To the design office

We lease service machines to hotels and now want a delivery robot that takes towels, meals and parcels from the front desk to guest rooms by itself, using the lifts. We would take 800 a year, and aim to pay no more than €6,500 each without the dock.

It needs two separately locked bays, each for 15 kg and a box 320 x 230 x 190 mm. A bay stays locked without power. Half a litre spilled in a bay must not reach the works. Doors push with no more than 10 N and reach no more than 150 mm outside the robot's outline.

Guests share the lift, so it must turn on the spot within 700 mm. It stays under 1.1 m tall and 70 kg empty. It drives at 1 m/s or more on carpet and tile, over 15 mm sills and ramps of 1 in 12, for 8 hours a charge. Some corridors end at open stairs. Parked and empty, it must not tip when pushed with 80 N at 0.9 m height.

A touch at the front, rear or corners while creeping must stop it, and the emergency stop must not depend on software. Staff must be able to roll a dead robot out of a lift, even with a flat battery.

It must use our docks: two sprung contacts, 112 and 146 mm above the floor, 29.4 V at 5 A, with up to 50 mm of sideways parking error. Our hand chargers give 29.4 V at 3 A through a two-pin GX16 plug.

Our technicians work alone with hand tools. Battery and drive wheels should each change in 15 minutes, and the electronics should be reachable without stripping the covers.

We understand that you and your suppliers cover casting, machining, extrusion, circuit boards, rubber, plastics moulding, printing, presswork, sheet metal, welding and coating.

The designer's answer:

**What the corridor asks**

The mass budget is 55 kg. My tally of the pieces comes nearer 59 kg without cables, so I use 59 kg empty and 89 kg laden for loads. On a 1 in 12 ramp the laden robot pulls back with 89 x 9.81 x 0.083 = 72.5 N. Rolling drag at 2% adds 17.5 N, so the drive must give 90 N.

**Turning within 700 mm**

The bays can stand side by side or one above the other. Side by side, two 230 mm boxes plus the 105 mm a side that hinges and structure take make a body about 670 mm wide. It sweeps over 750 mm even with rounded corners. Stacked bays win.

Two driven wheels turn the robot on the spot, but only a central axle keeps the sweep small. With the axle at the rear, 173 mm back, the front corners would sweep about 940 mm. Centred, the bumpers' corners sweep 2 x (206.4 + 108) = 629 mm.

**Keeping the tyres down**

A central axle needs castors at both ends, and six wheels on a rigid frame lift a tyre at every dip. Sprung drive wheels cure that, but their load doesn't grow with the payload. A spring set for the empty robot gives about 310 N on both tyres. At a friction of 0.4 the laden robot then brakes at 1.4 m/s², and at only 0.6 m/s² down the ramp.

I therefore put each drive wheel and its front castor on a rocker, pivoted 65 mm ahead of the axle and 91 mm behind the trailing castor's contact. The tyre takes 91/156 = 58% of whatever the pivot carries. I estimate 446 N on both tyres laden, which gives 2.0 m/s² on the level and 1.2 m/s² down the ramp. Rubber stops limit the rocker to 6 degrees one way and 8 the other, so the wheel can drop 8.5 mm.

A free rocker holds the body up only at its pivot, and a push of 59 x 9.81 x 0.065/0.9 = 42 N at the top would nod it forward. Whenever the brakes are on, a sprung solenoid pin stands 1 mm over each rocker's nose. The body then leans on the front castors after nodding about 1 degree.

The carrier is milled from 6061, as 1,600 a year don't need a casting tool. It turns on a 12 mm pin in a bracket of sawn aluminium channel.

**Drive and brakes**

Between the carrier and the strapped battery there are about 40 mm, too little for a gearmotor in line with the wheel. Bought 165 mm hub motors need none of that room. Two at 5 N m give 10/0.0825 = 121 N against the 90 N needed. At 140 rpm they run 1.2 m/s. Their 6003 bearings see a few hundred newtons each, side loads included, far below their rating. Spring-applied brakes of 8 N m could hold 194 N at the tyres, though these slip first, at 0.4 x 446 = 178 N.

**A tower with no front posts**

The lidar looks out through a slot between base and cabin, where it sees table legs and shins. Posts at the cabin's front would blank its view. The whole tower therefore hangs from two 40 x 20 x 2 steel uprights behind the slot, with welded arms under each plate. About 55 kg of laden tower at 106 mm ahead gives 57 N m, or 29,000/2,223 = 13 MPa in each upright. The lidar sees about 260 degrees.

Low plates are 6 and 8 mm steel, which keeps the weight down at the floor. The deck and the three bay plates are aluminium. In steel they would add about 14 kg and bring the robot to 73 kg, over the limit.

**Doors beside a guest**

One wide leaf per bay would swing about 280 mm past the bumper. A pair of leaves stays within about 80 mm of it to the rear and to the side, and within 136 mm measured off its rounded corner. Each hangs on a gooseneck bracket of 4 mm S355, whose axis lies behind the side frame so that the wrapped edge swings clear.

A worm motor turns each leaf. A leaf with its bracket weighs about 1 kg, so a ramp asks about 0.1 N m. A friction clutch slips at 0.3 N m, which is about 1.5 N at the leaf's edge. At 0.8 N m it would let through more than 10 N up to 80 mm from the hinge's axis, and the leaf begins at 40 mm. A sprung solenoid bolt locks both leaves without power, and one leaf's lip covers the seam so that no card reaches the bolt. The solenoid draws the bolt back while the leaves shut, as 1.5 N may not push it aside. A ribbed tray catches spills and lifts out for washing.

**Covers and the price**

At 800 a year, moulded ABS covers repay their tools, while stamping tools for plates would not, so plates and folded parts are laser cut. The price decides how many moulds I allow. One bumper mould serves both ends, and two door moulds make all four leaves, since each leaf turned over fits the other bay. The carrier and its bracket also fit either side.

The bumpers are polypropylene on springs, with a switch in each arm. After 5 mm they land on the steel bottom plate.

**Power, stopping and leads**

The dock's 29.4 V suits seven lithium cells in series. A bought pack gives 25.9 x 20 = 518 Wh, or 8.6 hours at 60 W. The hand charger's socket is in the rear sill, and it also feeds the brake release when the pack is flat. One contact of the stop button drops the relays of drives and brakes, and the other disables the motor driver.

Driver, computer, lidar, depth camera, screen, castors and sensors are bought. Motor leads leave through the hollow axles and follow the rockers in loops. Leads to the head rise inside the uprights, and those to the cap have slack for 120 mm of lift.

**Building and opening it**

The bottom plate takes bumpers, rear castors and electronics. The deck comes down with both rockers under it, then the welded uprights, base shell and lidar deck. The bays stack upward, the cabin with its side frames drops over them, and doors and cap follow. The battery goes in last, from below.

For service, four screws free the deck cover and open a 250 x 184 mm hatch over the base board. The battery hangs on four screws, and each wheel on the two of its axle cap, once its leads are unplugged and the clip under the deck is undone.

**Check against the brief**

None of the changes named below is in the model that follows, such as a guard for the goosenecks, a crank lift for service, a sled for the motor driver and a portable pack for the brakes. All of them hold up its release.

- Volume, 800 a year: met by the choice of processes.
- Price: not costed, which must be done before release. Shared moulds, laser-cut plates and bought drives serve it.
- Bays: met. The narrowest inside is about 355 deep, 262 wide and 209 mm high over the tray. Even at the very front, 15 kg bends each arm to only 74 x 266/787 = 25 MPa, against 235.
- Locked without power: met. Opening a bay by hand means unscrewing the sill or the cap first.
- Spill: met at rest for what lands in the tray. Missed for what lands beside it: the gap of about 6 mm or more round the tray and the liner's open mouth can lead liquid to the latch, so a lip over both has to be worked out. On the level the tray holds about 1.6 litres. On a 1 in 12 ramp a tray 15 mm high would hold only about 0.2 litre, so rim and ribs stand 23 mm high and hold 0.5 x 24.6 x 2.05 x 22.6 cm = 0.57 litre there. Slopping under braking has to be tested.
- Door force: about 1.5 N at the leaf's free edge and 0.3/0.04 = 7.5 N where the leaf begins, 40 mm from the hinge's axis, by calculation, to be tested. The clutch still passes three times what a ramp asks. Missed at the gooseneck, within 30 mm of the axis, where the clutch lets through more than 10 N. A guard must keep fingers off the gooseneck; how the neck swings past it has to be worked out. Reach: met, at most 136 mm, off the rounded corner. I estimate that an open leaf's bracket starts to bend at somewhat over 200 N on its edge.
- Turning: met, 629 mm of 700. Height: met, 983 mm of 1,100. Mass: met on paper, 55 kg budgeted and about 59 kg tallied, of 70.
- Speed: met, 1.2 m/s. Ramp: met, 121 N against 90 N. Run time: 8.6 hours at the 60 W assumed, to be tested.
- Sills of 15 mm: to be tested. I expect to need about 0.3 m/s, and a slower approach may stall. From a standstill it's missed: a castor needs 30/22.5 = 1.33 times its load to mount the edge, over 270 N for the laden front pair, against 178 N of grip. Larger castors or a run-up by the controller must cure that.
- Stairs: to be tested. The camera sees the floor from 0.65 m ahead, and stopping down a ramp at a friction of 0.4 takes 0.6 m before any reaction time. The cliff sensors guard only up to 0.3 m/s. The camera misses an edge nearer than 0.65 m, as after a turn, so near mapped stairs the controller holds the robot to those 0.3 m/s.
- Tipping: 59 x 9.81 x 0.156/0.9 = 100 N with the weight centred over the axle, against 80 N. To be tested.
- Touch stop: to be tested at the bumpers. Missed above them, as they feel only from 39 to 64 mm off the floor; the covers need a sensing strip. The 200 mm skirt beside each wheel senses nothing.
- Emergency stop: met, by relay and driver input.
- Dead robot: met where a hand charger can be plugged in. With a flat pack the brakes open only with a supply at the hand charger's socket, and not every lift has a mains socket in reach. There it's missed until each robot comes with a portable pack with a GX16 plug, limited to 29.4 V and 3 A, which staff must keep charged at the front desk. Brakes and rocker locks take 2 x 15 + 2 x 4 = 38 W of its 29.4 x 3 = 88 W.
- Hand charger: met, by the GX16 socket. Dock: met sideways, as the strips leave 130/2 - 50 = 15 mm. They lie 273 - 255 = 18 mm behind the bumper's front, so the buyer must say whether the dock's contacts reach that far.
- Service times: missed for a technician alone; the 15 minutes themselves are to be tested. Battery and wheels come out below, so the robot must first go on a stand, which is hard for one person. A crank lift must do the lifting; how it gets under the bottom plate, 38 mm off the floor, and where it grips, clear of battery and wheels, has to be worked out.
- Electronics: met for the base board, though hands reach it through a gap only 65 mm high under the cabin. Missed for the computer and the door boards, which need the cap or the sill off, four screws each, the cap's under two glued trims. Hatches must replace that. Missed for the motor driver, which lies under the deck behind the hatch and comes out only with the tower stripped, as does the base shell. The driver must slide forward on a sled and, as leads cross the hatch, come out below: turned a quarter, its 150 x 96 mm pass the battery's opening of 198 x 144 mm. The battery has to come out first, as its strap stands 126 - 108 = 18 mm above the driver's foot. How the sled is guided, and fastened within reach, has to be worked out.

design.py (build123d, millimetres) builds the pieces and their assembly, and ends with product, the parts list, where each made piece names the folder of its shop programs. Its other words: bodies: what moves as one, the first standing still; joins: how the copies of a body hold; joints: a tree, each at 0 in the pose drawn; stops: copies that meet at the end of a range; followers: pushed along until they touch; rolls: how it runs on the floor; springs: their two ends; cables: drawn only; order: each copy with the way it comes from, and how far; show: about six seconds of the product at work; along: threaded on before the wire is fixed; carries: the load of its use; yearly: how many are made in a year; spec: the ratings, loads, sizes and flows of such a product; drives: what moves each axis; tools: tool points with their payload. Part 1 of 4:

FILE: design.py
"""Hotel delivery robot: a differential-drive base with two locked bays above a lidar slot. It drives toward -x; x = 0 is the drive axle."""
import math
from functools import cache

from build123d import *

# ---------------------------------------------------------------- Skin
WALL = 3
CORNER_R = WALL / 2  # in the inside corners of the mouldings
DRAFT = 1
SHUT_OFF = 3.5  # the lean of an edge along which the halves of a mould shut on each other
SEAM = 1  # the side frames part from cap and base by a seam

BASE_L, BASE_W, BASE_R = 518, 440, 95  # at the crease
BASE_LOW, BASE_CREASE, BASE_TOP = 39, 200, 230
BASE_CHAMFER, BASE_BLEND = 40, 12  # degrees from upright; radius of its two edges
BASE_WALL = 3.5
SKIRT_L, SKIRT_TOP = 198, 65
RECESS_L, RECESS_W, RECESS_R = 410, 372, 45  # takes the deck cover
LEDGE = 18
CONTACT_L, CONTACT_H, CONTACT_T = 130, 12, 4
CONTACT_Z = (112, 146)

BUMPER_X, BUMPER_Y, BUMPER_R = 273, 232, 108
BUMPER_TIP, BUMPER_TOP, BUMPER_EDGE = 108, 63.7, 6  # the tips stay off the skirt when a knock on a corner turns the bumper
BUMPER_FLANGE = 20  # reaches in under the shell
BUMPER_FLOAT = 5

CABIN_FRONT, CABIN_BACK, CABIN_R = -213, 114, 36
CABIN_HALF = 193  # half width at the front face, before the draft
CABIN_LOW, CABIN_TOP = 295, 853
CABIN_BRIM = ((-160, 850), (-130, 838))  # its top edge drops under the cap's buttons, and leans on from there
CABIN_WALL, CABIN_LIP, CABIN_EDGE = 3.4, 8, 6  # the floor's lip is this wide at the front and at its rear ends
LONG_DRAFT = 0.6  # on the deep draws of cabin and liners

SIDE_Y, REAR_X, REAR_R = BASE_W / 2, 212, 45
FRAME_TOP, FRAME_NOSE, FRAME_LEAN = 827, -80, 9.4  # the slanted leg starts at the nose and runs back on its way down
FRAME_DEPTH, FRAME_WRAP, FRAME_EDGE = 23, 43, 2.5
LEG_W = 82  # of the slanted leg, measured level
SLOT_TOP, SLOT_BACK = 276, 72
WINDOW_BACK, WINDOW_R = 108, 6
WINDOWS = ((633, 778), (408, 579))
FOOT_NOSE, FOOT_NOSE_TOP, FOOT_TOP, FOOT_R = -159, 354, 391, 10

SPLIT = 559  # the two bays mirror about this height
DOOR_TOP, DOOR_GAP, DOOR_R = 813, 2.5, 25
DOOR_EDGE = REAR_X - REAR_R + DOOR_GAP
DOOR_RIB = 8
DOOR_BEVEL = 2.5  # inside a leaf's wrapped edge, which swings past the side frame
DOOR_LAP, LAP_T, LAP_GAP = 8, 2.5, 0.5  # one leaf's lip lies behind the other's edge, so that no card reaches the bolt

CAP_FRONT, CAP_R = -237, 78
CAP_LOW, CAP_CREASE, CAP_TOP = FRAME_TOP + SEAM, 850, 888
CAP_NOSE = 17  # the chamfer starts this far ahead of the front face, so that the crease rises there
CAP_INSET, CAP_BLEND = 38, 8
LIP_FROM, LIP_RISE = -175, 17  # the lower edge climbs toward the front
HUMP_TOP, HUMP_HALF, HUMP_R = 918, 76, 14
HUMP_FLANKS = (93, 112, 124, 128, 130, 131, 131)  # half widths at the cap's top, at even steps from the front
HUMP_BACK, HUMP_FOOT = 35, 55
HUMP_BLEND, HUMP_VALLEY, CAP_EDGE = 8, 12, 3  # radii of its back edge, of its foot, and of the edges round the camera's window and along the crease
PANE_LOW, PANE_H, PANE_W, PANE_SLOPE, PANE_R, PANE_T = 875, 36, 196, 52, 7, 1.5
PANE_SEAT = 4
TRIM = ((-182, 134), (-140, 173), (152, 160), (152, 146), (-60, 140))
TRIM_T, TRIM_R = 2, 3
PRY_NOTCH = 6  # in the trim's rear end

SCREEN_AT, SCREEN_TILT = (125, 0, 939), 25
SCREEN_L, SCREEN_W, SCREEN_R = 206, 274, 20
SCREEN_RIM, SCREEN_T, SCREEN_BLEND, SCREEN_EDGE = 12, 32, 10, 1.2
SCREEN_BACK = (-64, 42, 110)  # the flat of the back: from, to and half width
GLASS_T, BEZEL, GLASS_GAP, GLASS_PLAY = 2, 1.5, 0.3, 0.6  # the gap under the glass takes a foam gasket
DISPLAY_T = 14
STAND_FROM, STAND_TO, STAND_HALF, STAND_R = 60, 146, 86, 10
STAND_CORNER_R = 1  # inside; more would make a lump of its acute front corner
CHIN_TOP = 882  # the cap's rear wall rises to the screen's low edge, with a step for a blend

SIDES = (-1, 1)  # left, right
SCREEN = Pos(SCREEN_AT) * Rot(0, SCREEN_TILT, 0)

# ---------------------------------------------------------------- Chassis
CLEAR = {2: 2.4, 3: 3.4, 4: 4.5, 5: 5.5, 6: 6.6, 8: 9}  # clearance holes by thread
PITCH = {2: 0.4, 3: 0.5, 4: 0.7, 5: 0.8, 6: 1, 8: 1.25}
SUNK = {3: 6.8, 4: 9, 6: 13.5}  # countersinks for ISO 10642
CLINCH_D, CLINCH_NUT_D, STUD_D = 4.2, 5.4, 5  # holes of an M3 clinch standoff, an M4 clinch nut and an M5 clinch stud
RIVET_NUT_D, RIVET_NUT_HEAD = 6, 0.5  # hole and head of an M4 blind rivet nut
SHEET_T = 2  # brackets and panels, bent with a radius of their thickness


def pairs(*points):
    """Each point and its mirror image across y = 0."""
    return [(x, side * y) for x, y in points for side in SIDES]


def fours(x, y):
    return pairs((-x, y), (x, y))


WHEEL_D, TYRE_W, HUB_D, TRACK = 165, 46, 130, 370
AXLE_Z, AXLE_D, AXLE_FLAT = WHEEL_D / 2, 16, 6.5
HUB_GAP, BRAKE_D, BRAKE_T = 4, 98, 17  # the brake sits on the axle's collar, inboard of the tyre
HUB_Y = TRACK / 2 - TYRE_W / 2 - HUB_GAP
CASTOR_X, CASTOR_Y, CASTOR_H, CASTOR_D, CASTOR_TRAIL = 178, 128, 100, 75, 22
CASTOR_PLATE, CASTOR_PITCH, CASTOR_T = (67, 77), (51.5, 61.5), 2.5
CASTOR_HOLES = fours(CASTOR_PITCH[0] / 2, CASTOR_PITCH[1] / 2)
STEEL_T, BRIDGE_T, BOTTOM_TOP = 6, 8, 44
BRIDGE_TOP = CASTOR_H + BRIDGE_T
DECK_LOW, DECK_T, DECK_FRONT, DECK_BACK, DECK_HALF = 200, 8, -243, 205, 192
DECK_TOP = DECK_LOW + DECK_T
SERVICE_FROM, SERVICE_TO, SERVICE_HALF, SERVICE_R = -200, 50, 92, 6  # the deck's opening lies over the whole base board, and reaches the gauge
DOWEL_D, DOWEL_SEAT = 6, 5.98  # the deck's holes are reamed undersize, for a press

# Each wheel carrier is a rocker between its drive wheel and a front castor, so that the tyres take a share of the payload
CARRIER_T, CARRIER_NOSE, CARRIER_CROWN = 30.5, -135, 22  # the crown: from the pivot to the corner over it
ROCKER_X, ROCKER_Z, ROCKER_RANGE = -65, 140, (-6, 8)  # the pivot lies nearer the axle than the castor, so the tyre takes the larger share
ROCKER_PIN, ROCKER_PIN_L, BUSH_SEAT, LEAD_IN = 12, 55, 14, 0.5  # pin g6, seats H7
CIRCLIP_T, CIRCLIP_GROOVE, CIRCLIP_SLOT, CIRCLIP_PLAY = 1, 11.5, 1.1, 0.1  # DIN 471 12 x 1, outside each cheek
# Whenever the brakes are on, a sprung pin stands over each rocker's nose: the body then leans on the front castors, and nods 1 degree at most
LOCK_X, LOCK_D, LOCK_GAP = -127, 10, 1
LOCK_Z = ROCKER_Z + LOCK_GAP + LOCK_D / 2
AXLE_COLLAR = HUB_Y - CASTOR_Y - CARRIER_T / 2
AXLE_CAP, AXLE_SCREWS, CLAMP_GAP = (44, 25, 10), [(-14, 0), (14, 0)], 0.3  # the cap clamps the axle by its flat
ARM_SCREWS, ARM_TAP, CASTOR_ARM = [(-122, 0), (-80, 0)], 15, ((-213, 40), (-143, 40), (-118, 15), (-68, 15))
CLEVIS_X, CLEVIS_L, CLEVIS_W, CLEVIS_H, CLEVIS_WALL = -93, 96, 50, 76, 8.5  # leaves 0.5 beside the flanges of the bushes
CLEVIS_SCREWS, CLEVIS_DOWELS = fours(24, 9), [(-40, 0), (40, 0)]
GUIDE_X, GUIDE_D, GUIDE_PIN_Z = 45, 12, 116  # a pin through the post holds it against its screws
TAIL_END, TAIL_T, TAIL_SLOT, TAIL_SLOT_X = 66, 14, (20, 14), GUIDE_X + 1.5  # the tail's top is level with the pivot
STOP_D, STOP_BORE = 24, GUIDE_D - 1
STOP_REACH = GUIDE_X + STOP_D / 2 - ROCKER_X
TOP_STOP_L = round(DECK_LOW - ROCKER_Z + STOP_REACH * math.tan(math.radians(ROCKER_RANGE[0])), 1)
LOW_STOP_L = round(ROCKER_Z - TAIL_T / math.cos(math.radians(ROCKER_RANGE[1])) - STOP_REACH * math.tan(math.radians(ROCKER_RANGE[1])) - BOTTOM_TOP, 1)
WHEEL_SPRING, WHEEL_SPRING_L = {"wire": 1.8, "outer": 30, "active_coils": 8, "free_length": 102}, DECK_LOW - ROCKER_Z  # 25 N on the tail, for the empty robot's grip

RING_INSET = WALL + BUMPER_FLOAT + 0.2  # the bottom plate's edge backs the bumpers all round
RING_END, RING_STEP = 118, 207  # it steps in for their tips
WHEEL_WELL = ((89, HUB_Y), (BRAKE_D / 2 + 4, 142), (24, 110))  # half length and inner edge for tyre, brake and axle: a wheel drops out with its plug on
CASTOR_WELL, CASTOR_SWAY, CLIFF_WINDOW = 124, 22, 16  # the front castors sway with their rockers
BRIDGE_FROM, BRIDGE_TO, BRIDGE_HALF = 132, 246, 194  # the rear castors' plate
CLIFF_EAR = ((195, 202), (213, 202), (BRIDGE_TO, 160))  # the corner of a plate that holds a cliff sensor
REAR_PLATE = ((BRIDGE_FROM, BRIDGE_HALF), (187, BRIDGE_HALF), *CLIFF_EAR)
BOARD_PLATE = ((-226, 62), (-BRIDGE_TO, 62), *[(-x, y) for x, y in reversed(CLIFF_EAR)], (-CLIFF_EAR[0][0], 173), (-221, 173), (-221, 85), (-73, 85))  # lies between the rockers, with a wing round each
POST_AF, POST_THREAD, POST_DRILL = 17, 15, 19
SPACER_AT, FRONT_POSTS, REAR_POSTS = (173, 42), pairs((-233, 100)), pairs((158, 180))
SPACER_L, POST_L, GUIDE_L = CASTOR_H - BOTTOM_TOP - SHEET_T, DECK_LOW - BRIDGE_TOP, DECK_LOW - BOTTOM_TOP

TONGUE_X, TONGUE_HALF, PUSHER_X, GUIDE_AT = 210, 54, 212, (228, 42)  # the bumper's slide
SEAT_FROM, SEAT_X, SEAT_HALF, SEAT_H, SEAT_Z = 160, 186, 52, 18, 11  # the bracket of its springs
BUMPER_SPRING = {"wire": 0.7, "outer": 8, "active_coils": 9, "free_length": 34}  # 11 to 18 N for the two
BUMPER_RIBS = (0, 30, 60)  # degrees round each corner; they land on the bottom plate under a foot
# A switch lies in each arm: a knock in the middle slides the bumper, one on a corner or a flank turns it, and either pushes an arm back
SWITCH_AT, SWITCH, PLUNGER_D, PLUNGER_OUT, PLUNGER_TRAVEL = (150, 218), (30, 10, 12), 5, 9.5, 8
SWITCH_HOLES = [(-25.5, 0), (-16, 0)]

BATTERY_X, BATTERY, TRAY_T, TRAY_LIP = 30, (190, 140, 80), 2, 20  # the tray is a hatch: it comes out downward with battery and gauge
PAD, STRAP_PAD, PAD_R, PAD_FREE, PAD_T = (180, 130), (46, 126), 8, 4, 3  # the strap squeezes the foam
STRAP_W, STRAP_HALF, STRAP_STUDS = 50, 94, fours(15, 85)
TRAY_TOP, TRAY_TAB, TRAY_SCREWS = BOTTOM_TOP - STEEL_T, (60, 100), fours(48, 86)
HATCH_GAP = 2
BATTERY_Z = TRAY_TOP + PAD_T
STRAP_TOP = BATTERY_Z + BATTERY[2] + PAD_T + TRAY_T

HOLDER_X, HOLDER_HALF, HOLDER_LEG, HOLDER_H, HOLDER_T = 251, 68, 50, 60, 4  # carries the charging strips
HOLDER_SCREWS, CONTACT_SCREW = pairs((213, 55)), 50
TERMINAL_Y, TERMINAL_D, TERMINAL_L = -25, 8, 6  # a brass spacer passes the holder, so that each lead is clamped on metal alone
CLIFF_AT = (208, 190)  # outboard of the castors' sweep, and ahead of and behind the tyres
DRIVER, DRIVER_X = (96, 150, 31), 182
DRIVER_SCREWS = [(DRIVER_X + x, y) for x, y in fours(30, 70)]
GLOW_AT, GLOW = (160, 190), (50, 6, 3)
FAN_AT, FAN, FAN_T, FAN_PITCH = (150, -80), 60, 15, 50  # aside from the bolt's slot and the doors' seam
FAN_SCREWS = [(FAN_AT[0] + way * FAN_PITCH / 2, FAN_AT[1] + way * FAN_PITCH / 2) for way in SIDES]
LIDAR_X, LIDAR_PITCH, LIDAR_LEAD = -110, 61, 18
LIDAR_SCREWS = [(LIDAR_X + x, y) for x, y in fours(LIDAR_PITCH / 2, LIDAR_PITCH / 2)]
NECK_HOLE = (94, 42)  # takes the leads of the lower bay, the sonars, the main switch, the charge socket and the fan
MOTOR_LEAD_D, CLIP_AT, CLIP_T, CLIP_SCREW = 7, (104, 90), 1.2, 11.5
CLIP_SCREWS = pairs((CLIP_AT[0], CLIP_AT[1] + CLIP_SCREW))

# ---------------------------------------------------------------- Tower and bays
UPRIGHT_X, UPRIGHT_Y, UPRIGHT, TUBE_WALL, TUBE_R = 96, 174, (40, 20), 2, 3
ARM, ARM_FROM, ARM_TO = 20, -142, UPRIGHT_X + UPRIGHT[0] / 2
ARM_Y = UPRIGHT_Y - UPRIGHT[1] / 2 - ARM / 2
ARM_HOLES = pairs(*[(x, ARM_Y) for x in (-130, -20, 100)])
SOLE_L, SOLE_FROM, SOLE_TO = 90, -54, 18  # the foot plate, measured from its upright
SOLE_BOLTS, SOLE_DOWELS = [(-32, 4), (32, 4), (-28, -41), (28, -41)], [(-12, -44), (36, -20)]
LEAD_SLOT, BUSH_T, BUSH_GRIP, BUSH_BARB = (UPRIGHT[0] - 2 * TUBE_WALL, UPRIGHT[1] - 2 * TUBE_WALL), 2, 0.3, 0.3
PLATE_T, SHELF_T, BAY_H = 4, 8, 247  # the shelf holds the pins of all four leaves
SHELF_PLATE = SPLIT - SHELF_T / 2
FLOOR_PLATE, TOP_PLATE = SHELF_PLATE - BAY_H - PLATE_T, SHELF_PLATE + SHELF_T + BAY_H
BAY_FLOORS = (FLOOR_PLATE + PLATE_T, SHELF_PLATE + SHELF_T)
SHELF_SLOT, SHELF_SLOT_X = (70, 220, 10), (-100, -10, 80)  # they lighten it
UPRIGHT_LOW, ROOF = DECK_TOP + STEEL_T, TOP_PLATE + PLATE_T
PLATE_FRONT, PLATE_BACK, PLATE_HALF, WING_FROM, WING_HALF, WING_R = -190, 199, 161, 120, 215.5, 30
LINER_FRONT, LINER_MOUTH, LINER_HALF, LINER_H, LINER_R = -196, 165, 138, BAY_H - 1.5, 14
JAMB_HALF, JAMB_CLEAR, SPRUE_PAD = 205, 40, 1.3
LINER_SCREWS = pairs((-150, 100), (130, 100))
SPILL_FROM, SPILL_TO, SPILL_HALF, SPILL_H, SPILL_WALL = -187, 164, 125.5, 23, 2.5  # holds half a litre even on a 1 in 12 ramp; its ribs carry a load out over bolt and sensors
SPILL_RIBS, SPILL_PITCH, SPILL_RIB_END, SPILL_POCKET = 11, 22, 10, (8.5, 4.5)  # the pockets sit on the heads of the liner's screws
NECK_LOW, NECK_TOP, NECK_HALF, NECK_SCREW = BASE_TOP + 0.5, FLOOR_PLATE - ARM - 2, SIDE_Y - FRAME_DEPTH - SEAM, 255
NECK_X = UPRIGHT_X - UPRIGHT[0] / 2 - RIVET_NUT_HEAD - SHEET_T
SILL_FROM, SILL_HALF, SILL_LOW, SILL_BRACKET = 184, 176, BASE_TOP + 0.5, 24
SILL_FOOT, SILL_SCREW_Z = (191, 156), (244, 286)
SILL_TOP = 2 * SPLIT - DOOR_TOP - DOOR_GAP
SONAR_Y, SONAR_Z, SONAR_D = 100, 250, 22
VENT_Z, MAIN_SWITCH_AT, CHARGE_SOCKET_AT = 266, (-126, 280), (126, 280)  # the socket takes a hand charger's GX16 plug

HINGE_X, HINGE_Y, DOOR_SWING, DOOR_LEAD = 135, 198, 100, 10  # the leaf that lies on the lip opens first and shuts last
BRACKET_T, BRACKET_H, BRACKET_FACE, BRACKET_EDGE = 4, 233.6, 198, 170
BRACKET_WINDOW, BRACKET_WINDOW_Y = (110, 150, 12), 82  # lightens the web
GOOSENECK, NECK_W, NECK_BACK, EYE_R, EYE_D = 42, 16, 18, 10, 10  # the neck clears the side frame's edge; a key passes the eye to the motor's screws
PIVOT_D, PIVOT_L, PIVOT_PRESS, PIVOT_PLAY = 8, 26, 0.03, 0.04  # its seat is pressed into the shelf, and its ends run in the bushes
COLLAR_D, COLLAR_T = 12, 1  # the pin's collar lies on the shelf, so it can't sink
DOOR_STOP_R = 34  # the open leaf's neck lands on a second such pin, which is padded
DOOR_PAD, DOOR_PAD_BORE, DOOR_PAD_L = 12, 7.5, 7
DOOR_STOP = tuple(round(v, 1) for v in (Pos(HINGE_X, HINGE_Y) * Rot(0, 0, DOOR_SWING) * Pos(NECK_W - NECK_BACK + DOOR_PAD / 2 + 0.05, -DOOR_STOP_R)).position)[:2]
HUB_HEAD_D, HUB_HEAD, HUB_L, HUB_BORE, HUB_SET = 18, 9, 25, 6, 4.5
HUB_LIFT, WASHER_T, PRESSURE_T, CLUTCH_NUT_T = 1, 1, 2, 3
SPRING_GAP = 0.6  # 91 N: the clutch slips at 0.3 N m, 1.5 N at the leaf's edge
BRACKET_GAP = HUB_LIFT + HUB_HEAD + WASHER_T
BRACKET_Z = TOP_PLATE - BRACKET_GAP - BRACKET_H / 2
GEARBOX_HOLES = pairs((8, 9), (-25, 9))  # from the motor's shaft, along and across it
MOTOR_SCREWS = pairs(*[(HINGE_X + v, HINGE_Y + u) for u, v in GEARBOX_HOLES])
SENSOR_AT, SENSOR_GAP = (171, 30), 4  # under the edge of the shut leaf's bracket
SHUT_X, SHUT_HALF = REAR_X - WALL - DOOR_RIB, 40  # the leaves shut against a tongue of the plate that carries their drives
LATCH_X, LATCH_BOLT, LATCH_STROKE, LATCH_SCREW, LATCH_PLAY = 181, (10, 16), 8, 16, 1
LATCH_RAMP = (9, 5)  # 29 degrees: a leaf that is shut by hand pushes the bolt aside; for the motors the solenoid draws it back
LATCH_H, LATCH_GUIDE, LATCH_SEAT, LATCH_SPRING_L = 30, 16, 2, 24  # inside the solenoid
KNOB_D, KNOB_T, KNOB_GAP = 14, 4, 5  # the bolt's hand release
KNOB_CAP_D, KNOB_CAP_BORE, KNOB_CAP_THREAD, KNOB_CAP_H = 20, 17, 4, 19.5  # screwed over the knob; it is reached only with the sill or the cap off
COMPUTER_X, COMPUTER = -95, (110, 150, 42)
COMPUTER_SCREWS = [(COMPUTER_X + x, y) for x, y in fours(35, 81)]
CAMERA_X, CAMERA_Z, CAMERA, CAMERA_PITCH = -203, 902, (25, 90, 25), 45
CAMERA_TILT, CAMERA_LEG = 25, (18, 11)  # it looks down, and sees the floor from 0.65 m ahead; the bracket's leg below and above its middle
CAMERA_SCREWS = pairs((-176, 25))
ANTENNA_AT = pairs((-100, 40))
HEAD_SOCKET, HEAD_SOCKET_AT, HEAD_SOCKET_PITCH = (14, 24, 16), (40, -115), 36  # the buttons' leads plug in here
LIGHT_Z, LIGHT_H, LIGHT_T, LIGHT_END = 822, 9, 3.5, -165

# ---------------------------------------------------------------- Boards and their plugs
BOARD_T = 1.6
BASE_BOARD, BASE_BOARD_LIFT = (122, 168), 12
BASE_BOARD_AT = (-135, 0, BRIDGE_TOP + BASE_BOARD_LIFT)
BASE_BOARD_HOLES = fours(56, 79) + [(-56, 0), (56, 0)]
BASE_BOARD_POSTS = [(BASE_BOARD_AT[0] + x, y) for x, y in BASE_BOARD_HOLES]
FUSE_AT, FUSE_PEG = (31, -70), 2.4  # the main fuse holder's locating peg
BASE_PLUGS = {"battery": (51, -61), "drive": (51, -29), "charge": (-54, -50),
              "upper door": (55, 13), "computer power": (55, 26), "gauge": (55, 37), "lower door": (55, 50), "driver bus": (55, 65),
              "right brake": (45, 78), "computer bus": (35, 78), "rear right cliff": (24, 78), "right glow": (13, 78), "right sonar": (2, 78),
              "rear right bump": (-9, 78), "front right bump": (-18, 78), "right lock": (-29, 78), "front right cliff": (-42, 78),
              "left brake": (-3, -79), "rear left cliff": (-13, -79), "left glow": (-23, -79), "rear left bump": (-32, -79), "front left bump": (-42, -79),
              "front left cliff": (-55, -67), "left sonar": (-55, -33), "fan": (-55, -20), "left lock": (-55, -10), "head": (-55, 20), "hand charger": (-55, 42), "lidar": (-55, 58)}
DOOR_BOARD, DOOR_BOARD_X, DOOR_BOARD_LIFT = (64, 130), 128, 12
DOOR_BOARD_HOLES = fours(27, 60)
DOOR_PLUGS = {"left motor": (0, -59), "right motor": (0, 59), "left sensor": (27, -42), "right sensor": (27, 42), "latch": (27, 20), "light": (-27, 42), "supply": (-27, -40)}
GAUGE_BOARD, GAUGE_LIFT = (46, 64), 8
GAUGE_HOLES = [(0, -27), (0, 27)]
GAUGE_PLUGS = {"in": (-9, -15), "out": (-9, 15), "bus": (17, 20)}

# ---------------------------------------------------------------- Fixings of the skin
RIB, BOSS_D, PILOT_D, PILOT_L, TAPPING_CLEAR = 2, 7.5, 2.8, 13, 4  # for 3.5 mm thread-forming screws
COVER_T = 3
LEDGE_TOP = BASE_TOP - BASE_WALL
SHELL_HOLES = pairs((-196, 110), (38, 177))
CABIN_BOSSES = [(side * 90, z + BAY_H / 2) for z in BAY_FLOORS for side in SIDES]
FRAME_BOSSES = [(-30, 790), (90, 803), (85, 606), (60, 330)]
FOOT_BOSSES = [(-125, 325), (-35, 340)]
LEDGE_SCREW, LEDGE_Z = (166, 196), ROOF + WALL / 2 + 0.2
DOOR_BOSSES = [(y, z) for y in (30, 130) for z in (-85, 85)]  # heights from the bracket's middle
CAP_POST_L, WELL_D = 60, 9
CAP_POSTS = pairs((-118, ARM_Y), (88, ARM_Y))
STAND_BOSSES = pairs((106, 74), (127, 74))
VESA_X = 9
VESA_HOLES = [(VESA_X + x, y) for x, y in fours(35 / 2, 75 / 2)]
SCREEN_LEAD, LEAD_HOLE = (112, 0), 22
SCREEN_GATE, GATE_RELIEF = (VESA_X - LEAD_HOLE, 0), 8  # the stub of the housing's sprue stands in a hole of the stand
STAND_HOLES = ((CLEAR[4], VESA_HOLES), (LEAD_HOLE, [(VESA_X, 0)]), (GATE_RELIEF, [SCREEN_GATE]))
SPEAKER_AT, SPEAKER_D = (88, 114), 40
CONTROL_X, CONTROL_HOLE = (10, -40, -72, -104), 16.25  # stop, power, brake release, debug port


# ---------------------------------------------------------------- Sketch and feature helpers
def tan(degrees):
    return math.tan(math.radians(degrees))


def level(z):
    return Plane.XY.offset(z)


def side_plane(y):
    """For sketches in x and z; its normal points to -y."""
    return Plane.XZ.offset(-y)


def end_plane(x):
    """For sketches in y and z; its normal points to +x."""
    return Plane.YZ.offset(x)


def outline(points, radii=0):
    """A polygon with one corner radius, or with one for each corner."""
    with BuildSketch() as shape:
        with BuildLine():
            Polyline(*points, close=True)
        make_face()
        for point, r in zip(points, radii if isinstance(radii, (tuple, list)) else [radii] * len(points)):
            if r:
                fillet(shape.vertices().sort_by_distance((*point, 0))[0], r)
    face = shape.sketch.face()
    return face if face.normal_at().Z > 0 else -face


def plan(x0, x1, half, front_r=0, rear_r=None):
    """A rectangle from x0 to x1, symmetric about its x axis, with rounded corners."""
    rear_r = front_r if rear_r is None else rear_r
    return outline([(x0, -half), (x1, -half), (x1, half), (x0, half)], (front_r, rear_r, rear_r, front_r))


def symmetric(points, radii):
    """An outline from its half at +y."""
    return outline([*points, *[(x, -y) for x, y in reversed(points)]], (*radii, *reversed(radii)))


def grown(shape, by):
    with BuildSketch() as wider:
        add(shape)
        if by:
            offset(amount=by)
    return wider.sketch.face()


def prism(shape, plane, depth, draft=0):
    """The shape drawn out along the plane's normal, or against it; it narrows by the draft, and flares if that is negative."""
    if draft < 0:
        return prism(grown(shape, abs(depth) * tan(-draft)), plane.offset(depth), -depth, -draft)
    face = (plane * shape).face()
    with BuildPart() as body:
        extrude(face if depth > 0 else -face, amount=abs(depth), taper=draft)
    return body.part


def block(x0, x1, y0, y1, z0, z1):
    with BuildPart() as body:
        with Locations((x0, y0, z0)):
            Box(x1 - x0, y1 - y0, z1 - z0, align=Align.MIN)
    return body.part


def disc(d):
    with BuildSketch() as shape:
        Circle(d / 2)
    return shape.sketch.face()


def obround(length, width):
    with BuildSketch() as shape:
        SlotOverall(length, width)
    return shape.sketch.face()


def facing(point, direction):
    """The place whose z axis points that way: a screw's head lies on this side."""
    return Location(Plane(point, z_dir=direction))


def circles(*groups):
    """A sketch of holes: each group is a diameter and its places."""
    with BuildSketch() as holes:
        for d, places in groups:
            with Locations(*places):
                Circle(d / 2)
    return holes.sketch


def edges_at(body, z):
    return [e for e in body.edges() if abs(e.bounding_box().min.Z - z) < 0.01 and abs(e.bounding_box().max.Z - z) < 0.01]


def edges_within(body, x0, x1, half, z0, z1):
    """The edges that lie wholly in this box."""
    return [e for e in body.edges() for low, high in [(e.bounding_box().min, e.bounding_box().max)] if x0 < low.X and high.X < x1 and -half < low.Y and high.Y < half and z0 < low.Z and high.Z < z1]


def turned(profile):
    """A body of revolution about z, from its half section (radius, z)."""
    with BuildPart() as body:
        with BuildSketch(Plane.XZ):
            add(outline(profile))
        revolve(axis=Axis.Z)
    return body.part


def folded(points, t, r):
    """The section of a folded sheet: points run along its middle, with bends of inner radius r."""
    ways = [(Vector(b) - Vector(a)).normalized() for a, b in zip(points, points[1:])]
    lefts = [Vector(-w.Y, w.X) * (t / 2) for w in ways]
    shifts = [lefts[0], *((a + b) / (1 + a.dot(b) / a.dot(a)) for a, b in zip(lefts, lefts[1:])), lefts[-1]]
    turns = [a.cross(b).Z > 0 for a, b in zip(ways, ways[1:])]
    left, right = ([tuple(Vector(p) + s * way)[:2] for p, s in zip(points, shifts)] for way in (1, -1))
    return outline(left + right[::-1], [0, *(r if k else r + t for k in turns), 0, 0, *(r + t if k else r for k in reversed(turns)), 0])


# ---------------------------------------------------------------- Skin: all of it shares the robot's datum
def tower_plan(inset=0, front=-400):
    return plan(front, REAR_X - inset, SIDE_Y - inset, 0, REAR_R - inset)


def recess_plan(by=0):
    return plan(-RECESS_L / 2 - by, RECESS_L / 2 + by, RECESS_W / 2 + by, RECESS_R + by)


@cache
def base_body(inset=0):
    """The base's outer form, or the room that lies inset within it."""
    crease, low = BASE_CREASE - inset * tan(BASE_CHAMFER / 2), BASE_LOW - 2 * inset
    waist = plan(inset - BASE_L / 2, BASE_L / 2 - inset, BASE_W / 2 - inset, BASE_R - inset)
    with BuildPart() as body:
        add(prism(waist, level(crease), low - crease, -DRAFT))
        add(prism(waist, level(crease), BASE_TOP - inset - crease, BASE_CHAMFER))
        fillet(edges_at(body, crease) + edges_at(body, BASE_TOP - inset), BASE_BLEND - inset)
        add(prism(recess_plan(inset), level(LEDGE_TOP - inset), 10, -3), mode=Mode.SUBTRACT)
    return body.part


def under_skirt(rise=0):
    """All that lies below the base shell's lower edge."""
    foot, top, far = SKIRT_L / 2 - rise, SKIRT_L / 2 + 1.5 - rise, BASE_L
    edge = [(-far, SKIRT_TOP), (-top, SKIRT_TOP), (-foot, BASE_LOW), (foot, BASE_LOW), (top, SKIRT_TOP), (far, SKIRT_TOP)]
    return prism(outline([*((x, z + rise) for x, z in edge), (far, -100), (-far, -100)]), side_plane(BASE_W), 2 * BASE_W)


def contact_slot(z, reach=12):
    return prism(obround(CONTACT_L + 4, CONTACT_H + 2), Plane((BASE_WALL + 2 - BASE_L / 2, 0, z), (0, 1, 0), (1, 0, 0)), -reach, -3)


def tower_notch():
    return prism(tower_plan(-SEAM / 2, SLOT_BACK - SEAM), level(BASE_CREASE), 40, -DRAFT)


def service_opening():
    return plan(SERVICE_FROM, SERVICE_TO, SERVICE_HALF, SERVICE_R)


def make_base_shell():
    with BuildPart() as shell:
        add(base_body())
        add(base_body(BASE_WALL), mode=Mode.SUBTRACT)
        for opening in (recess_plan(-LEDGE), service_opening()):
            add(prism(opening, level(BASE_TOP), -12, -DRAFT), mode=Mode.SUBTRACT)
        add(tower_notch(), mode=Mode.SUBTRACT)
        add(under_skirt(), mode=Mode.SUBTRACT)
        for z in CONTACT_Z:
            add(contact_slot(z), mode=Mode.SUBTRACT)
        with Locations(*[(x, y, LEDGE_TOP) for x, y in SHELL_HOLES]):
            Hole(CLEAR[4] / 2, 2 * BASE_WALL)
    return shell.part


@cache
def bumper_body(inset=0):
    low = BASE_LOW - 2 * inset
    with BuildPart() as body:
        add(prism(plan(BUMPER_TIP + inset, BUMPER_X - inset, BUMPER_Y - inset, 4.5 - inset, BUMPER_R - inset), level(BASE_LOW), BUMPER_TOP - inset - BASE_LOW, 2))
        fillet(edges_at(body, BUMPER_TOP - inset), BUMPER_EDGE / 2 if not inset else 0.5)
        if inset:
            extrude(body.faces().sort_by(Axis.Z)[0], amount=BASE_LOW - low)
    return body.part


def bumper_opening():
    """The room that the bumper leaves for castors and chassis, round its tongue."""
    x, y = BUMPER_X - BUMPER_FLANGE, BUMPER_Y - BUMPER_FLANGE
    return symmetric([(0, y), (x, y), (x, TONGUE_HALF), (TONGUE_X, TONGUE_HALF)], (0, BUMPER_R - BUMPER_FLANGE, 5, 2))


def make_bumper():
    under, foot, reach = BUMPER_TOP - WALL, BOTTOM_TOP + 0.5, BUMPER_FLANGE - WALL - 0.5
    with BuildPart() as bumper:
        add(bumper_body())
        add(bumper_body(WALL), mode=Mode.SUBTRACT)
        add(prism(bumper_opening(), level(BUMPER_TOP + 1), -40, -DRAFT), mode=Mode.SUBTRACT)
        # The tongue: a wall for the springs, and two slotted sleeves that ride on the bottom plate
        add(prism(plan(TONGUE_X + 2, TONGUE_X + 2 + RIB, TONGUE_HALF - 3), level(under), foot - under, 0.7))
        rib = prism(plan(-WALL - reach, -WALL / 2 - 0.5, RIB / 2), level(under), foot - under, 0.7)
        for side in SIDES:
            for cheek in SIDES:
                with Locations((0, side * GUIDE_AT[1] + cheek * 6.5, 0)):
                    add(prism(plan(TONGUE_X, TONGUE_X + 3, RIB / 2), level(under), BOTTOM_TOP + 4 - under, 0.7))
            with Locations((GUIDE_AT[0] + BUMPER_FLOAT / 2 + 0.5, side * GUIDE_AT[1], 0)):  # the slots outlast the float, so that the plate's edge takes a knock
                add(prism(obround(BUMPER_FLOAT + 13, 12), level(under), BOTTOM_TOP - under, 0.7))
                add(prism(obround(BUMPER_FLOAT + 7, 6.4), level(BUMPER_TOP), -25, -0.7), mode=Mode.SUBTRACT)
            with Locations(*[Pos(BUMPER_X - BUMPER_R, side * (BUMPER_Y - BUMPER_R)) * Rot(0, 0, side * angle) * Pos(BUMPER_R, 0) for angle in BUMPER_RIBS]):
                add(rib)
            with Locations(Pos(SWITCH_AT[0] + PLUNGER_OUT + RIB / 2 - 0.1, side * BUMPER_Y) * Rot(0, 0, side * 90)):  # works the switch
                add(rib)
    return bumper.part


def cabin_half(x):
    return CABIN_HALF + (x - CABIN_FRONT) * tan(LONG_DRAFT)


@cache
def cabin_body(inset=0):
    """A tub that opens to the rear; the shell keeps its front, its sides and a lip of its floor."""
    front, back = CABIN_FRONT + inset, CABIN_BACK + inset
    half, low = CABIN_HALF - inset, CABIN_LOW + inset
    sides = symmetric([(front, half), (back + 50, half + (back + 50 - front) * tan(LONG_DRAFT))], (CABIN_R - inset, CABIN_R))
    with BuildPart() as body:
        add(prism(sides, level(low - 20), CABIN_TOP + 40 - low))
        split(bisect_by=Plane((front, 0, low), z_dir=(tan(LONG_DRAFT), 0, 1)))
        fillet(body.faces().sort_by(Axis.Z)[0].edges(), CABIN_EDGE - inset)
        split(bisect_by=end_plane(back), keep=Keep.BOTTOM)
    return body.part


def cabin_openings():
    """What is left open above and below."""
    front, back, (knee_x, knee_z) = CABIN_FRONT - 40, CABIN_BACK + 40, CABIN_BRIM[-1]
    floor = symmetric([(x, cabin_half(CABIN_BACK) - CABIN_LIP + (x - CABIN_BACK) * tan(SHUT_OFF)) for x in (CABIN_FRONT + CABIN_LIP, back)], (CABIN_R - CABIN_LIP, 0))
    sky = outline([(front, CABIN_TOP + 2), *CABIN_BRIM, (back, knee_z - (back - knee_x) * tan(SHUT_OFF)), (back, CABIN_TOP + 60), (front, CABIN_TOP + 60)])
    return prism(floor, level(CABIN_LOW + CABIN_EDGE), -60), prism(sky, side_plane(BASE_W), 2 * BASE_W)


def screw_boss(at, direction, length):
    """A drafted boss that stands from at along direction, and its core pin: the pilot hole at the root, and a clearance step over it."""
    plane, pilot = Plane(at, z_dir=direction), PILOT_L if length > PILOT_L + 1 else length
    with BuildPart() as pin:
        add(prism(disc(PILOT_D), level(pilot), -pilot, LONG_DRAFT))
        if length > pilot:
            add(prism(disc(TAPPING_CLEAR), level(length), pilot - length, LONG_DRAFT))
    return prism(disc(BOSS_D), plane, length, 0.7), plane * pin.part


def make_cabin_shell(drilled=True):
    with BuildPart() as shell:
        add(cabin_body())
        add(cabin_body(CABIN_WALL), mode=Mode.SUBTRACT)
        add(cabin_openings(), mode=Mode.SUBTRACT)
        for y, z in CABIN_BOSSES:  # screwed from inside the bays
            boss, pilot = screw_boss((CABIN_FRONT + CABIN_WALL, y, z), (1, 0, 0), LINER_FRONT - CABIN_FRONT - CABIN_WALL)
            add(boss)
            add(pilot, mode=Mode.SUBTRACT)
        if drilled:
            with Locations(*[facing((x, side * cabin_half(x), z), (0, side, 0)) for x, z in FRAME_BOSSES + FOOT_BOSSES for side in SIDES]):
                Hole(TAPPING_CLEAR / 2, 2 * CABIN_WALL)
    return shell.part


def leg_x(z):
    """The slanted leg's front edge."""
    return FRAME_NOSE + (FRAME_TOP - z) * tan(FRAME_LEAN)


def frame_outline(inset=0):
    """The side frame from the side. It runs past the top, the rear and the bottom, which have no rim."""
    top, low, slot = FRAME_TOP + 40 + inset, BASE_CREASE - 40 - inset, SLOT_TOP + inset
    return outline([(leg_x(top) + inset, top), (leg_x(slot) + inset, slot), (SLOT_BACK + inset, slot), (SLOT_BACK + inset, low), (REAR_X + 30, low), (REAR_X + 30, top)], (5, 5 - inset, 3 + inset, 5, 5, 5))


def frame_limits():
    return outline([(-400, BASE_CREASE + SEAM), (400, BASE_CREASE + SEAM), (400, FRAME_TOP), (-400, FRAME_TOP)], 5)


def window_outline(low, top):
    return outline([(leg_x(low) + LEG_W, low), (WINDOW_BACK, low), (WINDOW_BACK, top), (leg_x(top) + LEG_W, top)], WINDOW_R)


def doorway(gap):
    return outline([(DOOR_EDGE - gap, 2 * SPLIT - DOOR_TOP - gap), (REAR_X + 40, 2 * SPLIT - DOOR_TOP - gap), (REAR_X + 40, DOOR_TOP + gap), (DOOR_EDGE - gap, DOOR_TOP + gap)], (DOOR_R + gap, 0, 0, DOOR_R + gap))


@cache
def frame_body(inset=0):
    """The left side frame's outer form, or the room that lies inset within it."""
    face, depth = side_plane(inset - SIDE_Y), FRAME_WRAP + inset
    with BuildPart() as body:
        add(prism(frame_outline(inset), face, -depth, -DRAFT))
        for low, top in WINDOWS:
            add(prism(grown(window_outline(low, top), inset), face, -depth, 2), mode=Mode.SUBTRACT)
        fillet(body.faces().sort_by(Axis.Y)[0].edges(), CORNER_R if inset else FRAME_EDGE)
        add(prism(tower_plan(inset), level(0), 1000), mode=Mode.INTERSECT)
    return body.part


def behind_frame(shift=0):
    """All that lies inboard of the left side frame's rims."""
    rim, wrap = FRAME_DEPTH - SIDE_Y - shift, FRAME_WRAP - SIDE_Y - shift
    return prism(outline([(-400, rim), (CABIN_BACK + 10, rim), (CABIN_BACK + 30, wrap), (400, wrap), (400, 0), (-400, 0)]), level(0), 1100)


def rim_ends():
    """The room beyond the two ends of the left frame's front rim. They lean, since the mould shuts along them."""
    root, flare = WALL - SIDE_Y, (WALL + 1) * tan(DRAFT)
    return [prism(outline([(root, z), (0, z + way * root * tan(SHUT_OFF)), (0, z + way * 60), (root, z + way * 60)]), end_plane(x + 2 * WALL), -400)
            for way, x, z in ((1, FRAME_NOSE, FRAME_TOP + flare), (-1, SLOT_BACK, BASE_CREASE + SEAM - flare))]


def side_bosses(places):
    """Bosses and pilots that reach from a left cover's inside to the cabin shell."""
    return [screw_boss((x, WALL - SIDE_Y, z), (0, 1, 0), SIDE_Y - WALL - cabin_half(x + BOSS_D / 2)) for x, z in places]


def frame_ledge():
    """Lies on the top plate; a screw stands in its open slot."""
    x, y = LEDGE_SCREW
    with BuildPart() as ledge:
        add(prism(plan(x - 11, x + 11, WALL / 2 + 0.3), Plane((0, WALL / 2 - SIDE_Y, LEDGE_Z), (1, 0, 0), (0, 1, 0)), SIDE_Y - y + 5, LONG_DRAFT))
        with BuildSketch(level(TOP_PLATE)):
            with Locations((x, 5 - y)):
                SlotCenterToCenter(10, CLEAR[4], rotation=90)
        extrude(amount=20, mode=Mode.SUBTRACT)
    return ledge.part


@cache
def make_left_frame():
    with BuildPart() as frame:
        add(frame_body())
        add(frame_body(WALL), mode=Mode.SUBTRACT)
        add(behind_frame(), mode=Mode.SUBTRACT)
        add(prism(frame_limits(), side_plane(-SIDE_Y - 1), -50, -DRAFT), mode=Mode.INTERSECT)
        add(prism(doorway(DOOR_GAP), side_plane(-SIDE_Y), -50, DRAFT), mode=Mode.SUBTRACT)
        add(rim_ends(), mode=Mode.SUBTRACT)
        add(frame_ledge())
        for boss, pilot in side_bosses(FRAME_BOSSES):
            add(boss)
            add(pilot, mode=Mode.SUBTRACT)
    return frame.part


def mirrored(part):
    with BuildPart() as other:
        mirror(part, about=Plane.XZ)
    return other.part


def make_right_frame():
    return mirrored(make_left_frame())


@cache
def foot_body(inset=0):
    shape = outline([(FOOT_NOSE, SLOT_TOP), (leg_x(SLOT_TOP) - 2 * SEAM, SLOT_TOP), (leg_x(FOOT_TOP) - 2 * SEAM, FOOT_TOP), (FOOT_NOSE, FOOT_NOSE_TOP)], (FOOT_R, 4 + inset / 2, FOOT_R, FOOT_R))
    with BuildPart() as body:
        add(prism(grown(shape, -inset), side_plane(inset - SIDE_Y), -FRAME_DEPTH - 1 - inset, -DRAFT))
        fillet(body.faces().sort_by(Axis.Y)[0].edges(), CORNER_R if inset else FRAME_EDGE)
    return body.part


@cache
def make_left_foot():
    with BuildPart() as foot:
        add(foot_body())
        add(foot_body(WALL), mode=Mode.SUBTRACT)
        for boss, pilot in side_bosses(FOOT_BOSSES):
            add(boss)
            add(pilot, mode=Mode.SUBTRACT)
    return foot.part


def make_right_foot():
    return mirrored(make_left_foot())


def door_body(inset=0):
    return prism(tower_plan(inset), level(SPLIT - 50), DOOR_TOP - SPLIT + 100)


def door_leaf(rim_from):
    """An upper right leaf, whose rim starts this far from the middle."""
    low, inner, flat, corner_end = SPLIT + DOOR_GAP / 2, REAR_X - WALL, SIDE_Y - REAR_R, end_plane(DOOR_EDGE + DOOR_R)
    with BuildPart() as door:
        add(door_body())
        add(door_body(WALL), mode=Mode.SUBTRACT)
        add(prism(doorway(0), side_plane(SIDE_Y), SIDE_Y - DOOR_GAP / 2), mode=Mode.INTERSECT)
        add(block(0, REAR_X + 1, 0, SIDE_Y + 1, 0, low), mode=Mode.SUBTRACT)
        panel = split(bisect_by=corner_end, mode=Mode.PRIVATE)
        split(bisect_by=corner_end, keep=Keep.BOTTOM)
        chamfer(door.edges().group_by(Axis.X)[0].sort_by(Axis.Y)[0], DOOR_BEVEL)  # runs on round the corner
        add(panel)
        rim = [(rim_from, low), (flat, low), (flat, DOOR_TOP), (rim_from, DOOR_TOP)]  # a stiffening rim
        add(prism(grown(outline(rim, 3), -1), end_plane(inner), -DOOR_RIB, DRAFT))
        add(prism(grown(outline(rim, 4), -1 - RIB), end_plane(inner), -DOOR_RIB, -DRAFT), mode=Mode.SUBTRACT)
        for y, z in DOOR_BOSSES:
            boss, pilot = screw_boss((inner, y, BRACKET_Z + z), (-1, 0, 0), inner - BRACKET_FACE)
            add(boss)
            add(pilot, mode=Mode.SUBTRACT)
    return door.part


def make_door_a():
    """The upper right leaf; turned over, the lower left one. Its rim leaves room for the other's lip."""
    return door_leaf(DOOR_GAP / 2 + DOOR_LAP + DOOR_GAP)


def over_lip():
    """The room outside the lip, where the other leaf's edge lies."""
    edge, low, top = -DOOR_GAP / 2, SPLIT - 20, DOOR_TOP + 20
    return prism(outline([(edge, low), (3 * DOOR_LAP, low), (3 * DOOR_LAP, top), (edge, top)]), end_plane(REAR_X - WALL - LAP_GAP), WALL + 1, -SHUT_OFF)


def make_door_b():
    """The upper left leaf; turned over, the lower right one."""
    root, tip, low = -DOOR_GAP / 2 - RIB, DOOR_GAP / 2 + DOOR_LAP, SPLIT + DOOR_GAP / 2
    with BuildPart() as door:
        add(mirrored(door_leaf(DOOR_GAP / 2)))
        add(prism(outline([(root, low), (tip, low), (tip, DOOR_TOP), (root, DOOR_TOP)]), end_plane(REAR_X - WALL), -LAP_GAP - LAP_T, DRAFT))
        add(over_lip(), mode=Mode.SUBTRACT)
    return door.part

def hump_body(inset=0):
    sections, depth = [], CAP_TOP - CAP_CREASE - 4
    for k, flank in enumerate(HUMP_FLANKS):
        slope = (flank - HUMP_HALF) / (HUMP_TOP - CAP_TOP)
        top = HUMP_HALF - inset * (math.hypot(1, slope) - slope)
        foot = top + slope * (HUMP_TOP - inset - CAP_TOP + depth)
        x = CAP_FRONT - 8 + k * (HUMP_FOOT + 25 - CAP_FRONT) / (len(HUMP_FLANKS) - 1)
        sections.append(end_plane(x) * outline([(-foot, CAP_TOP - depth), (foot, CAP_TOP - depth), (top, HUMP_TOP - inset), (-top, HUMP_TOP - inset)], (0, 0, HUMP_R - inset, HUMP_R - inset)))
    back = Plane((HUMP_BACK, 0, HUMP_TOP), z_dir=(HUMP_TOP - CAP_TOP, 0, HUMP_FOOT - HUMP_BACK))
    with BuildPart() as hump:
        loft(sections)
        split(bisect_by=back.offset(-inset), keep=Keep.BOTTOM)
    return hump.part


def chin_body(inset=0):
    with BuildPart() as chin:
        half, low = SCREEN_W / 2 - inset, CAP_CREASE - 10
        with BuildSketch(end_plane(STAND_TO)):
            add(outline([(-half - 3, low), (half + 3, low), (half, CHIN_TOP - inset), (-half, CHIN_TOP - inset)], (0, 0, CAP_BLEND - inset, CAP_BLEND - inset)))
        extrude(amount=REAR_X + 20 - STAND_TO)
    return chin.part


def trim_outline(side=1):
    return outline([(x, side * y) for x, y in TRIM], (2, 30, TRIM_R, TRIM_R, 0))


@cache
def cap_body(inset=0):
    """The cap's outer form, or the room that lies inset within it."""
    crease, top, low = CAP_CREASE - inset * tan(22.5), CAP_TOP - inset, DOOR_TOP + DOOR_GAP - 2 * inset
    with BuildPart() as body:
        add(prism(plan(CAP_FRONT - CAP_NOSE + inset, REAR_X + 8 - inset, SIDE_Y + 8 - inset, CAP_R + 16 - inset, REAR_R + 12 - inset), level(crease - 8), top - crease + 8, 45))
        fillet(edges_at(body, top), CAP_BLEND - inset)
        extrude(body.faces().sort_by(Axis.Z)[0], amount=crease - 8 - low)
        add(hump_body(inset))
        add(chin_body(inset))
        band = plan(CAP_FRONT + inset, REAR_X - inset, SIDE_Y - inset, CAP_R - inset, REAR_R - inset)
        add(prism(grown(band, (CAP_LOW - low) * tan(DRAFT)), level(low), HUMP_TOP + 5 - low, DRAFT), mode=Mode.INTERSECT)
        fillet(min(edges_at(body, CHIN_TOP - inset), key=lambda e: e.center().X), CORNER_R + inset)  # the chin's root
        flank = HUMP_FLANKS[-1] + 2
        fillet([e for e in edges_within(body, HUMP_BACK - WALL, HUMP_FOOT + 1, flank, top - 1, HUMP_TOP + 1) if e.center().Z > top + 1], HUMP_BLEND - inset)
        fillet([e for e in edges_within(body, CAP_FRONT, HUMP_FOOT + 1, flank, crease, top + 0.1) if e.geom_type == GeomType.BSPLINE], HUMP_VALLEY + inset)
        fillet(edges_within(body, CAP_FRONT, CAP_FRONT + inset + 2, flank, crease, HUMP_TOP + 1) + edges_within(body, REAR_X - inset - 2, REAR_X, SCREEN_W / 2 + 1, crease + 1, top)
               + edges_within(body, CAP_FRONT, REAR_X, SIDE_Y, crease - 3, crease + 11), CORNER_R if inset else CAP_EDGE)
        for side in SIDES:
            add(prism(grown(trim_outline(side), 0.3 + inset), level(CAP_TOP - TRIM_T - inset), TRIM_T + 1), mode=Mode.SUBTRACT)
    return body.part


def under_cap(rise=0):
    """All that lies below the cap's lower edge, which drops between the side frames at the rear."""
    edge = [(CAP_FRONT - 100, CAP_LOW + LIP_RISE), (CAP_FRONT, CAP_LOW + LIP_RISE), (LIP_FROM, CAP_LOW), (REAR_X + 100, CAP_LOW)]
    half = SIDE_Y - FRAME_WRAP - SEAM - rise
    with BuildPart() as below:
        add(prism(outline([*((x, z + rise) for x, z in edge), (REAR_X + 100, 700), (CAP_FRONT - 100, 700)], (0, 20, 150, 0, 0, 0)), side_plane(BASE_W), 2 * BASE_W))
        add(prism(plan(REAR_X - 20, REAR_X + 20, half - 1), level(DOOR_TOP + DOOR_GAP + rise), 20, -3), mode=Mode.SUBTRACT)
    return below.part


def pane_outline():
    top = PANE_W / 2 - PANE_H / tan(PANE_SLOPE)
    return outline([(-PANE_W / 2, 0), (PANE_W / 2, 0), (top, PANE_H), (-top, PANE_H)], (5, 5, 2 * PANE_R, 2 * PANE_R))


def pane_plane():
    """On the cap's drafted front face; its normal points into the cap."""
    return Plane((CAP_FRONT + (PANE_LOW - CAP_LOW) * tan(DRAFT), 0, PANE_LOW), (0, 1, 0), (1, 0, -tan(DRAFT)))


def pane_pocket(reach=1):
    with BuildPart() as pocket:
        add(prism(grown(pane_outline(), 0.3), pane_plane().offset(PANE_T), -PANE_T - reach, -3))
        add(prism(grown(pane_outline(), -PANE_SEAT), pane_plane(), WALL + 1, 3))
    return pocket.part


def control_place(x):
    """On the cap's right chamfer, with z out of it."""
    return Location(Plane((x, SIDE_Y - CAP_INSET / 2, CAP_CREASE + CAP_INSET / 2), (1, 0, 0), (0, 1, 1)))


def cap_wells():
    """Screw wells under the trims: the wells, and the room in them."""
    floor = TOP_PLATE + PLATE_T + CAP_POST_L
    return ([prism(disc(WELL_D + 2 * RIB + 1), Plane((x, y, floor)), CAP_TOP - TRIM_T - 1 - floor, -2) for x, y in CAP_POSTS],
            [prism(disc(WELL_D), Plane((x, y, floor + WALL)), CAP_TOP - floor, -2) for x, y in CAP_POSTS])


@cache
def make_cap(drilled=True):
    wells, rooms = cap_wells()
    with BuildPart() as cap:
        add(cap_body())
        add(cap_body(WALL), mode=Mode.SUBTRACT)
        add(under_cap(), mode=Mode.SUBTRACT)
        add(pane_pocket(), mode=Mode.SUBTRACT)
        add(wells)
        add(rooms, mode=Mode.SUBTRACT)
        with Locations((*SPEAKER_AT, 0)):  # the speaker's seat
            add(prism(disc(SPEAKER_D + 2 * RIB + 0.6), level(CAP_TOP - WALL), -3))
            add(prism(disc(SPEAKER_D + 0.4), level(CAP_TOP - WALL), -3), mode=Mode.SUBTRACT)
        with BuildSketch(level(CAP_TOP)):
            with Locations(*CAP_POSTS):
                Circle(CLEAR[4] / 2)
            with Locations(*STAND_BOSSES):
                Circle(TAPPING_CLEAR / 2)
            with Locations(SCREEN_LEAD):
                Circle(LEAD_HOLE / 2)
            with Locations(SPEAKER_AT):
                with HexLocations(3, 4, 5):
                    Circle(1.5)
        extrude(amount=-20, mode=Mode.SUBTRACT)
        if drilled:
            with Locations(*[control_place(x) for x in CONTROL_X]):
                Hole(CONTROL_HOLE / 2, 2 * WALL)
    return cap.part


def make_trim():
    with BuildPart() as trim:
        with BuildSketch():
            add(trim_outline())
            with Locations((TRIM[2][0], (TRIM[2][1] + TRIM[3][1]) / 2)):
                Circle(PRY_NOTCH / 2, mode=Mode.SUBTRACT)
        extrude(amount=TRIM_T)
    return trim.part


def make_pane():
    with BuildPart() as pane:
        with BuildSketch():
            add(pane_outline())
        extrude(amount=PANE_T)
    return pane.part


def screen_plan(inset=0):
    return plan(inset - SCREEN_L / 2, SCREEN_L / 2 - inset, SCREEN_W / 2 - inset, SCREEN_R - inset)


@cache
def screen_body(inset=0):
    """The screen's housing, with its face on z = 0 and its low edge toward +x."""
    x0, x1, half = SCREEN_BACK
    rim = SCREEN_RIM - inset / 2
    with BuildPart() as body:
        add(prism(screen_plan(inset), level(inset), -rim - inset, 2))
        loft([body.faces().sort_by(Axis.Z)[0], level(inset - SCREEN_T) * plan(x0 + inset / 4, x1 - inset / 2, half - inset / 4, SCREEN_R - inset)], ruled=True)
        fillet(edges_at(body, -rim) + edges_at(body, inset - SCREEN_T), SCREEN_BLEND - inset)
        if not inset:
            fillet(edges_at(body, 0), SCREEN_EDGE)
    return body.part


def make_screen_housing():
    floor = WALL - SCREEN_T
    with BuildPart() as housing:
        add(screen_body())
        add(screen_body(WALL), mode=Mode.SUBTRACT)
        add(prism(screen_plan(BEZEL), level(0), -GLASS_T - GLASS_GAP), mode=Mode.SUBTRACT)  # seat of the glass
        for x, y in VESA_HOLES:  # the display is screwed down on these: VESA MIS-C, 75 x 35
            add(prism(disc(9.5), Plane((x, y, floor)), -DISPLAY_T - floor, DRAFT))
            add(prism(disc(CLEAR[4]), Plane((x, y, -SCREEN_T)), SCREEN_T - DISPLAY_T, -LONG_DRAFT), mode=Mode.SUBTRACT)
        with BuildSketch(level(-SCREEN_T)):
            with Locations((VESA_X, 0)):
                Circle(LEAD_HOLE / 2)
        extrude(amount=10, mode=Mode.SUBTRACT)
    return housing.part


def stand_top(inset=0):
    return Plane(SCREEN).offset(-SCREEN_T - inset)


@cache
def stand_body(inset=0):
    with BuildPart() as body:
        add(prism(plan(STAND_FROM + inset, STAND_TO - inset, STAND_HALF - inset, STAND_R - inset), level(CAP_TOP - inset), 80, 2))
        split(bisect_by=stand_top(inset), keep=Keep.BOTTOM)
        if inset:
            fillet(body.faces().filter_by(stand_top())[0].edges(), STAND_CORNER_R)
    return body.part


def make_screen_stand(drilled=True):
    with BuildPart() as stand:
        add(stand_body())
        add(stand_body(WALL), mode=Mode.SUBTRACT)
        for x, y in STAND_BOSSES:
            roof = stand_top(WALL).origin.Z + (stand_top(WALL).origin.X - x) * tan(SCREEN_TILT)
            add(screw_boss((x, y, roof + 2), (0, 0, -1), roof + 2 - CAP_TOP)[0].split(stand_top(WALL / 2), Keep.BOTTOM))
            add(screw_boss((x, y, roof + 1), (0, 0, -1), roof + 1 - CAP_TOP)[1], mode=Mode.SUBTRACT)
        if drilled:
            with BuildSketch(stand_top()):  # VESA MIS-C, the display's lead and the housing's gate
                add(circles(*STAND_HOLES))
            extrude(amount=-WALL - 1, mode=Mode.SUBTRACT)
    return stand.part


# ---------------------------------------------------------------- Chassis
GUIDE_POSTS, DECK_POSTS = pairs((GUIDE_X, CASTOR_Y)), FRONT_POSTS + REAR_POSTS
CLEVIS_BOLTS, CLEVIS_PINS = (pairs(*[(CLEVIS_X + x, CASTOR_Y + y) for x, y in holes]) for holes in (CLEVIS_SCREWS, CLEVIS_DOWELS))
TOWER_BOLTS = pairs(*[(UPRIGHT_X + x, UPRIGHT_Y + y) for x, y in SOLE_BOLTS])
TRAY_TAPS = [(BATTERY_X + x, y) for x, y in TRAY_SCREWS]
BOTTOM_TAPS = {5: fours(*GUIDE_AT) + TRAY_TAPS, 3: [hole for x, _ in SWITCH_HOLES for hole in fours(SWITCH_AT[0] + x, SWITCH_AT[1])]}
BRIDGE_TAPS = {8: pairs(*[(CASTOR_X + x, CASTOR_Y + y) for x, y in CASTOR_HOLES]), 4: DRIVER_SCREWS, 12: pairs(CLIFF_AT)}
BOARD_PLATE_TAPS = {4: [(-x, y) for x, y in HOLDER_SCREWS], 3: BASE_BOARD_POSTS, 12: pairs((-CLIFF_AT[0], CLIFF_AT[1]))}
CASTOR_ARM_TAPS = [(x - CASTOR_X, y) for x, y in CASTOR_HOLES]
DECK_TAPS = {4: SHELL_HOLES + FAN_SCREWS + pairs(SILL_FOOT) + CLIP_SCREWS, 8: TOWER_BOLTS}
TOWER_DOWELS = [(UPRIGHT_X + side * x, side * (UPRIGHT_Y + y)) for side in SIDES for x, y in SOLE_DOWELS]
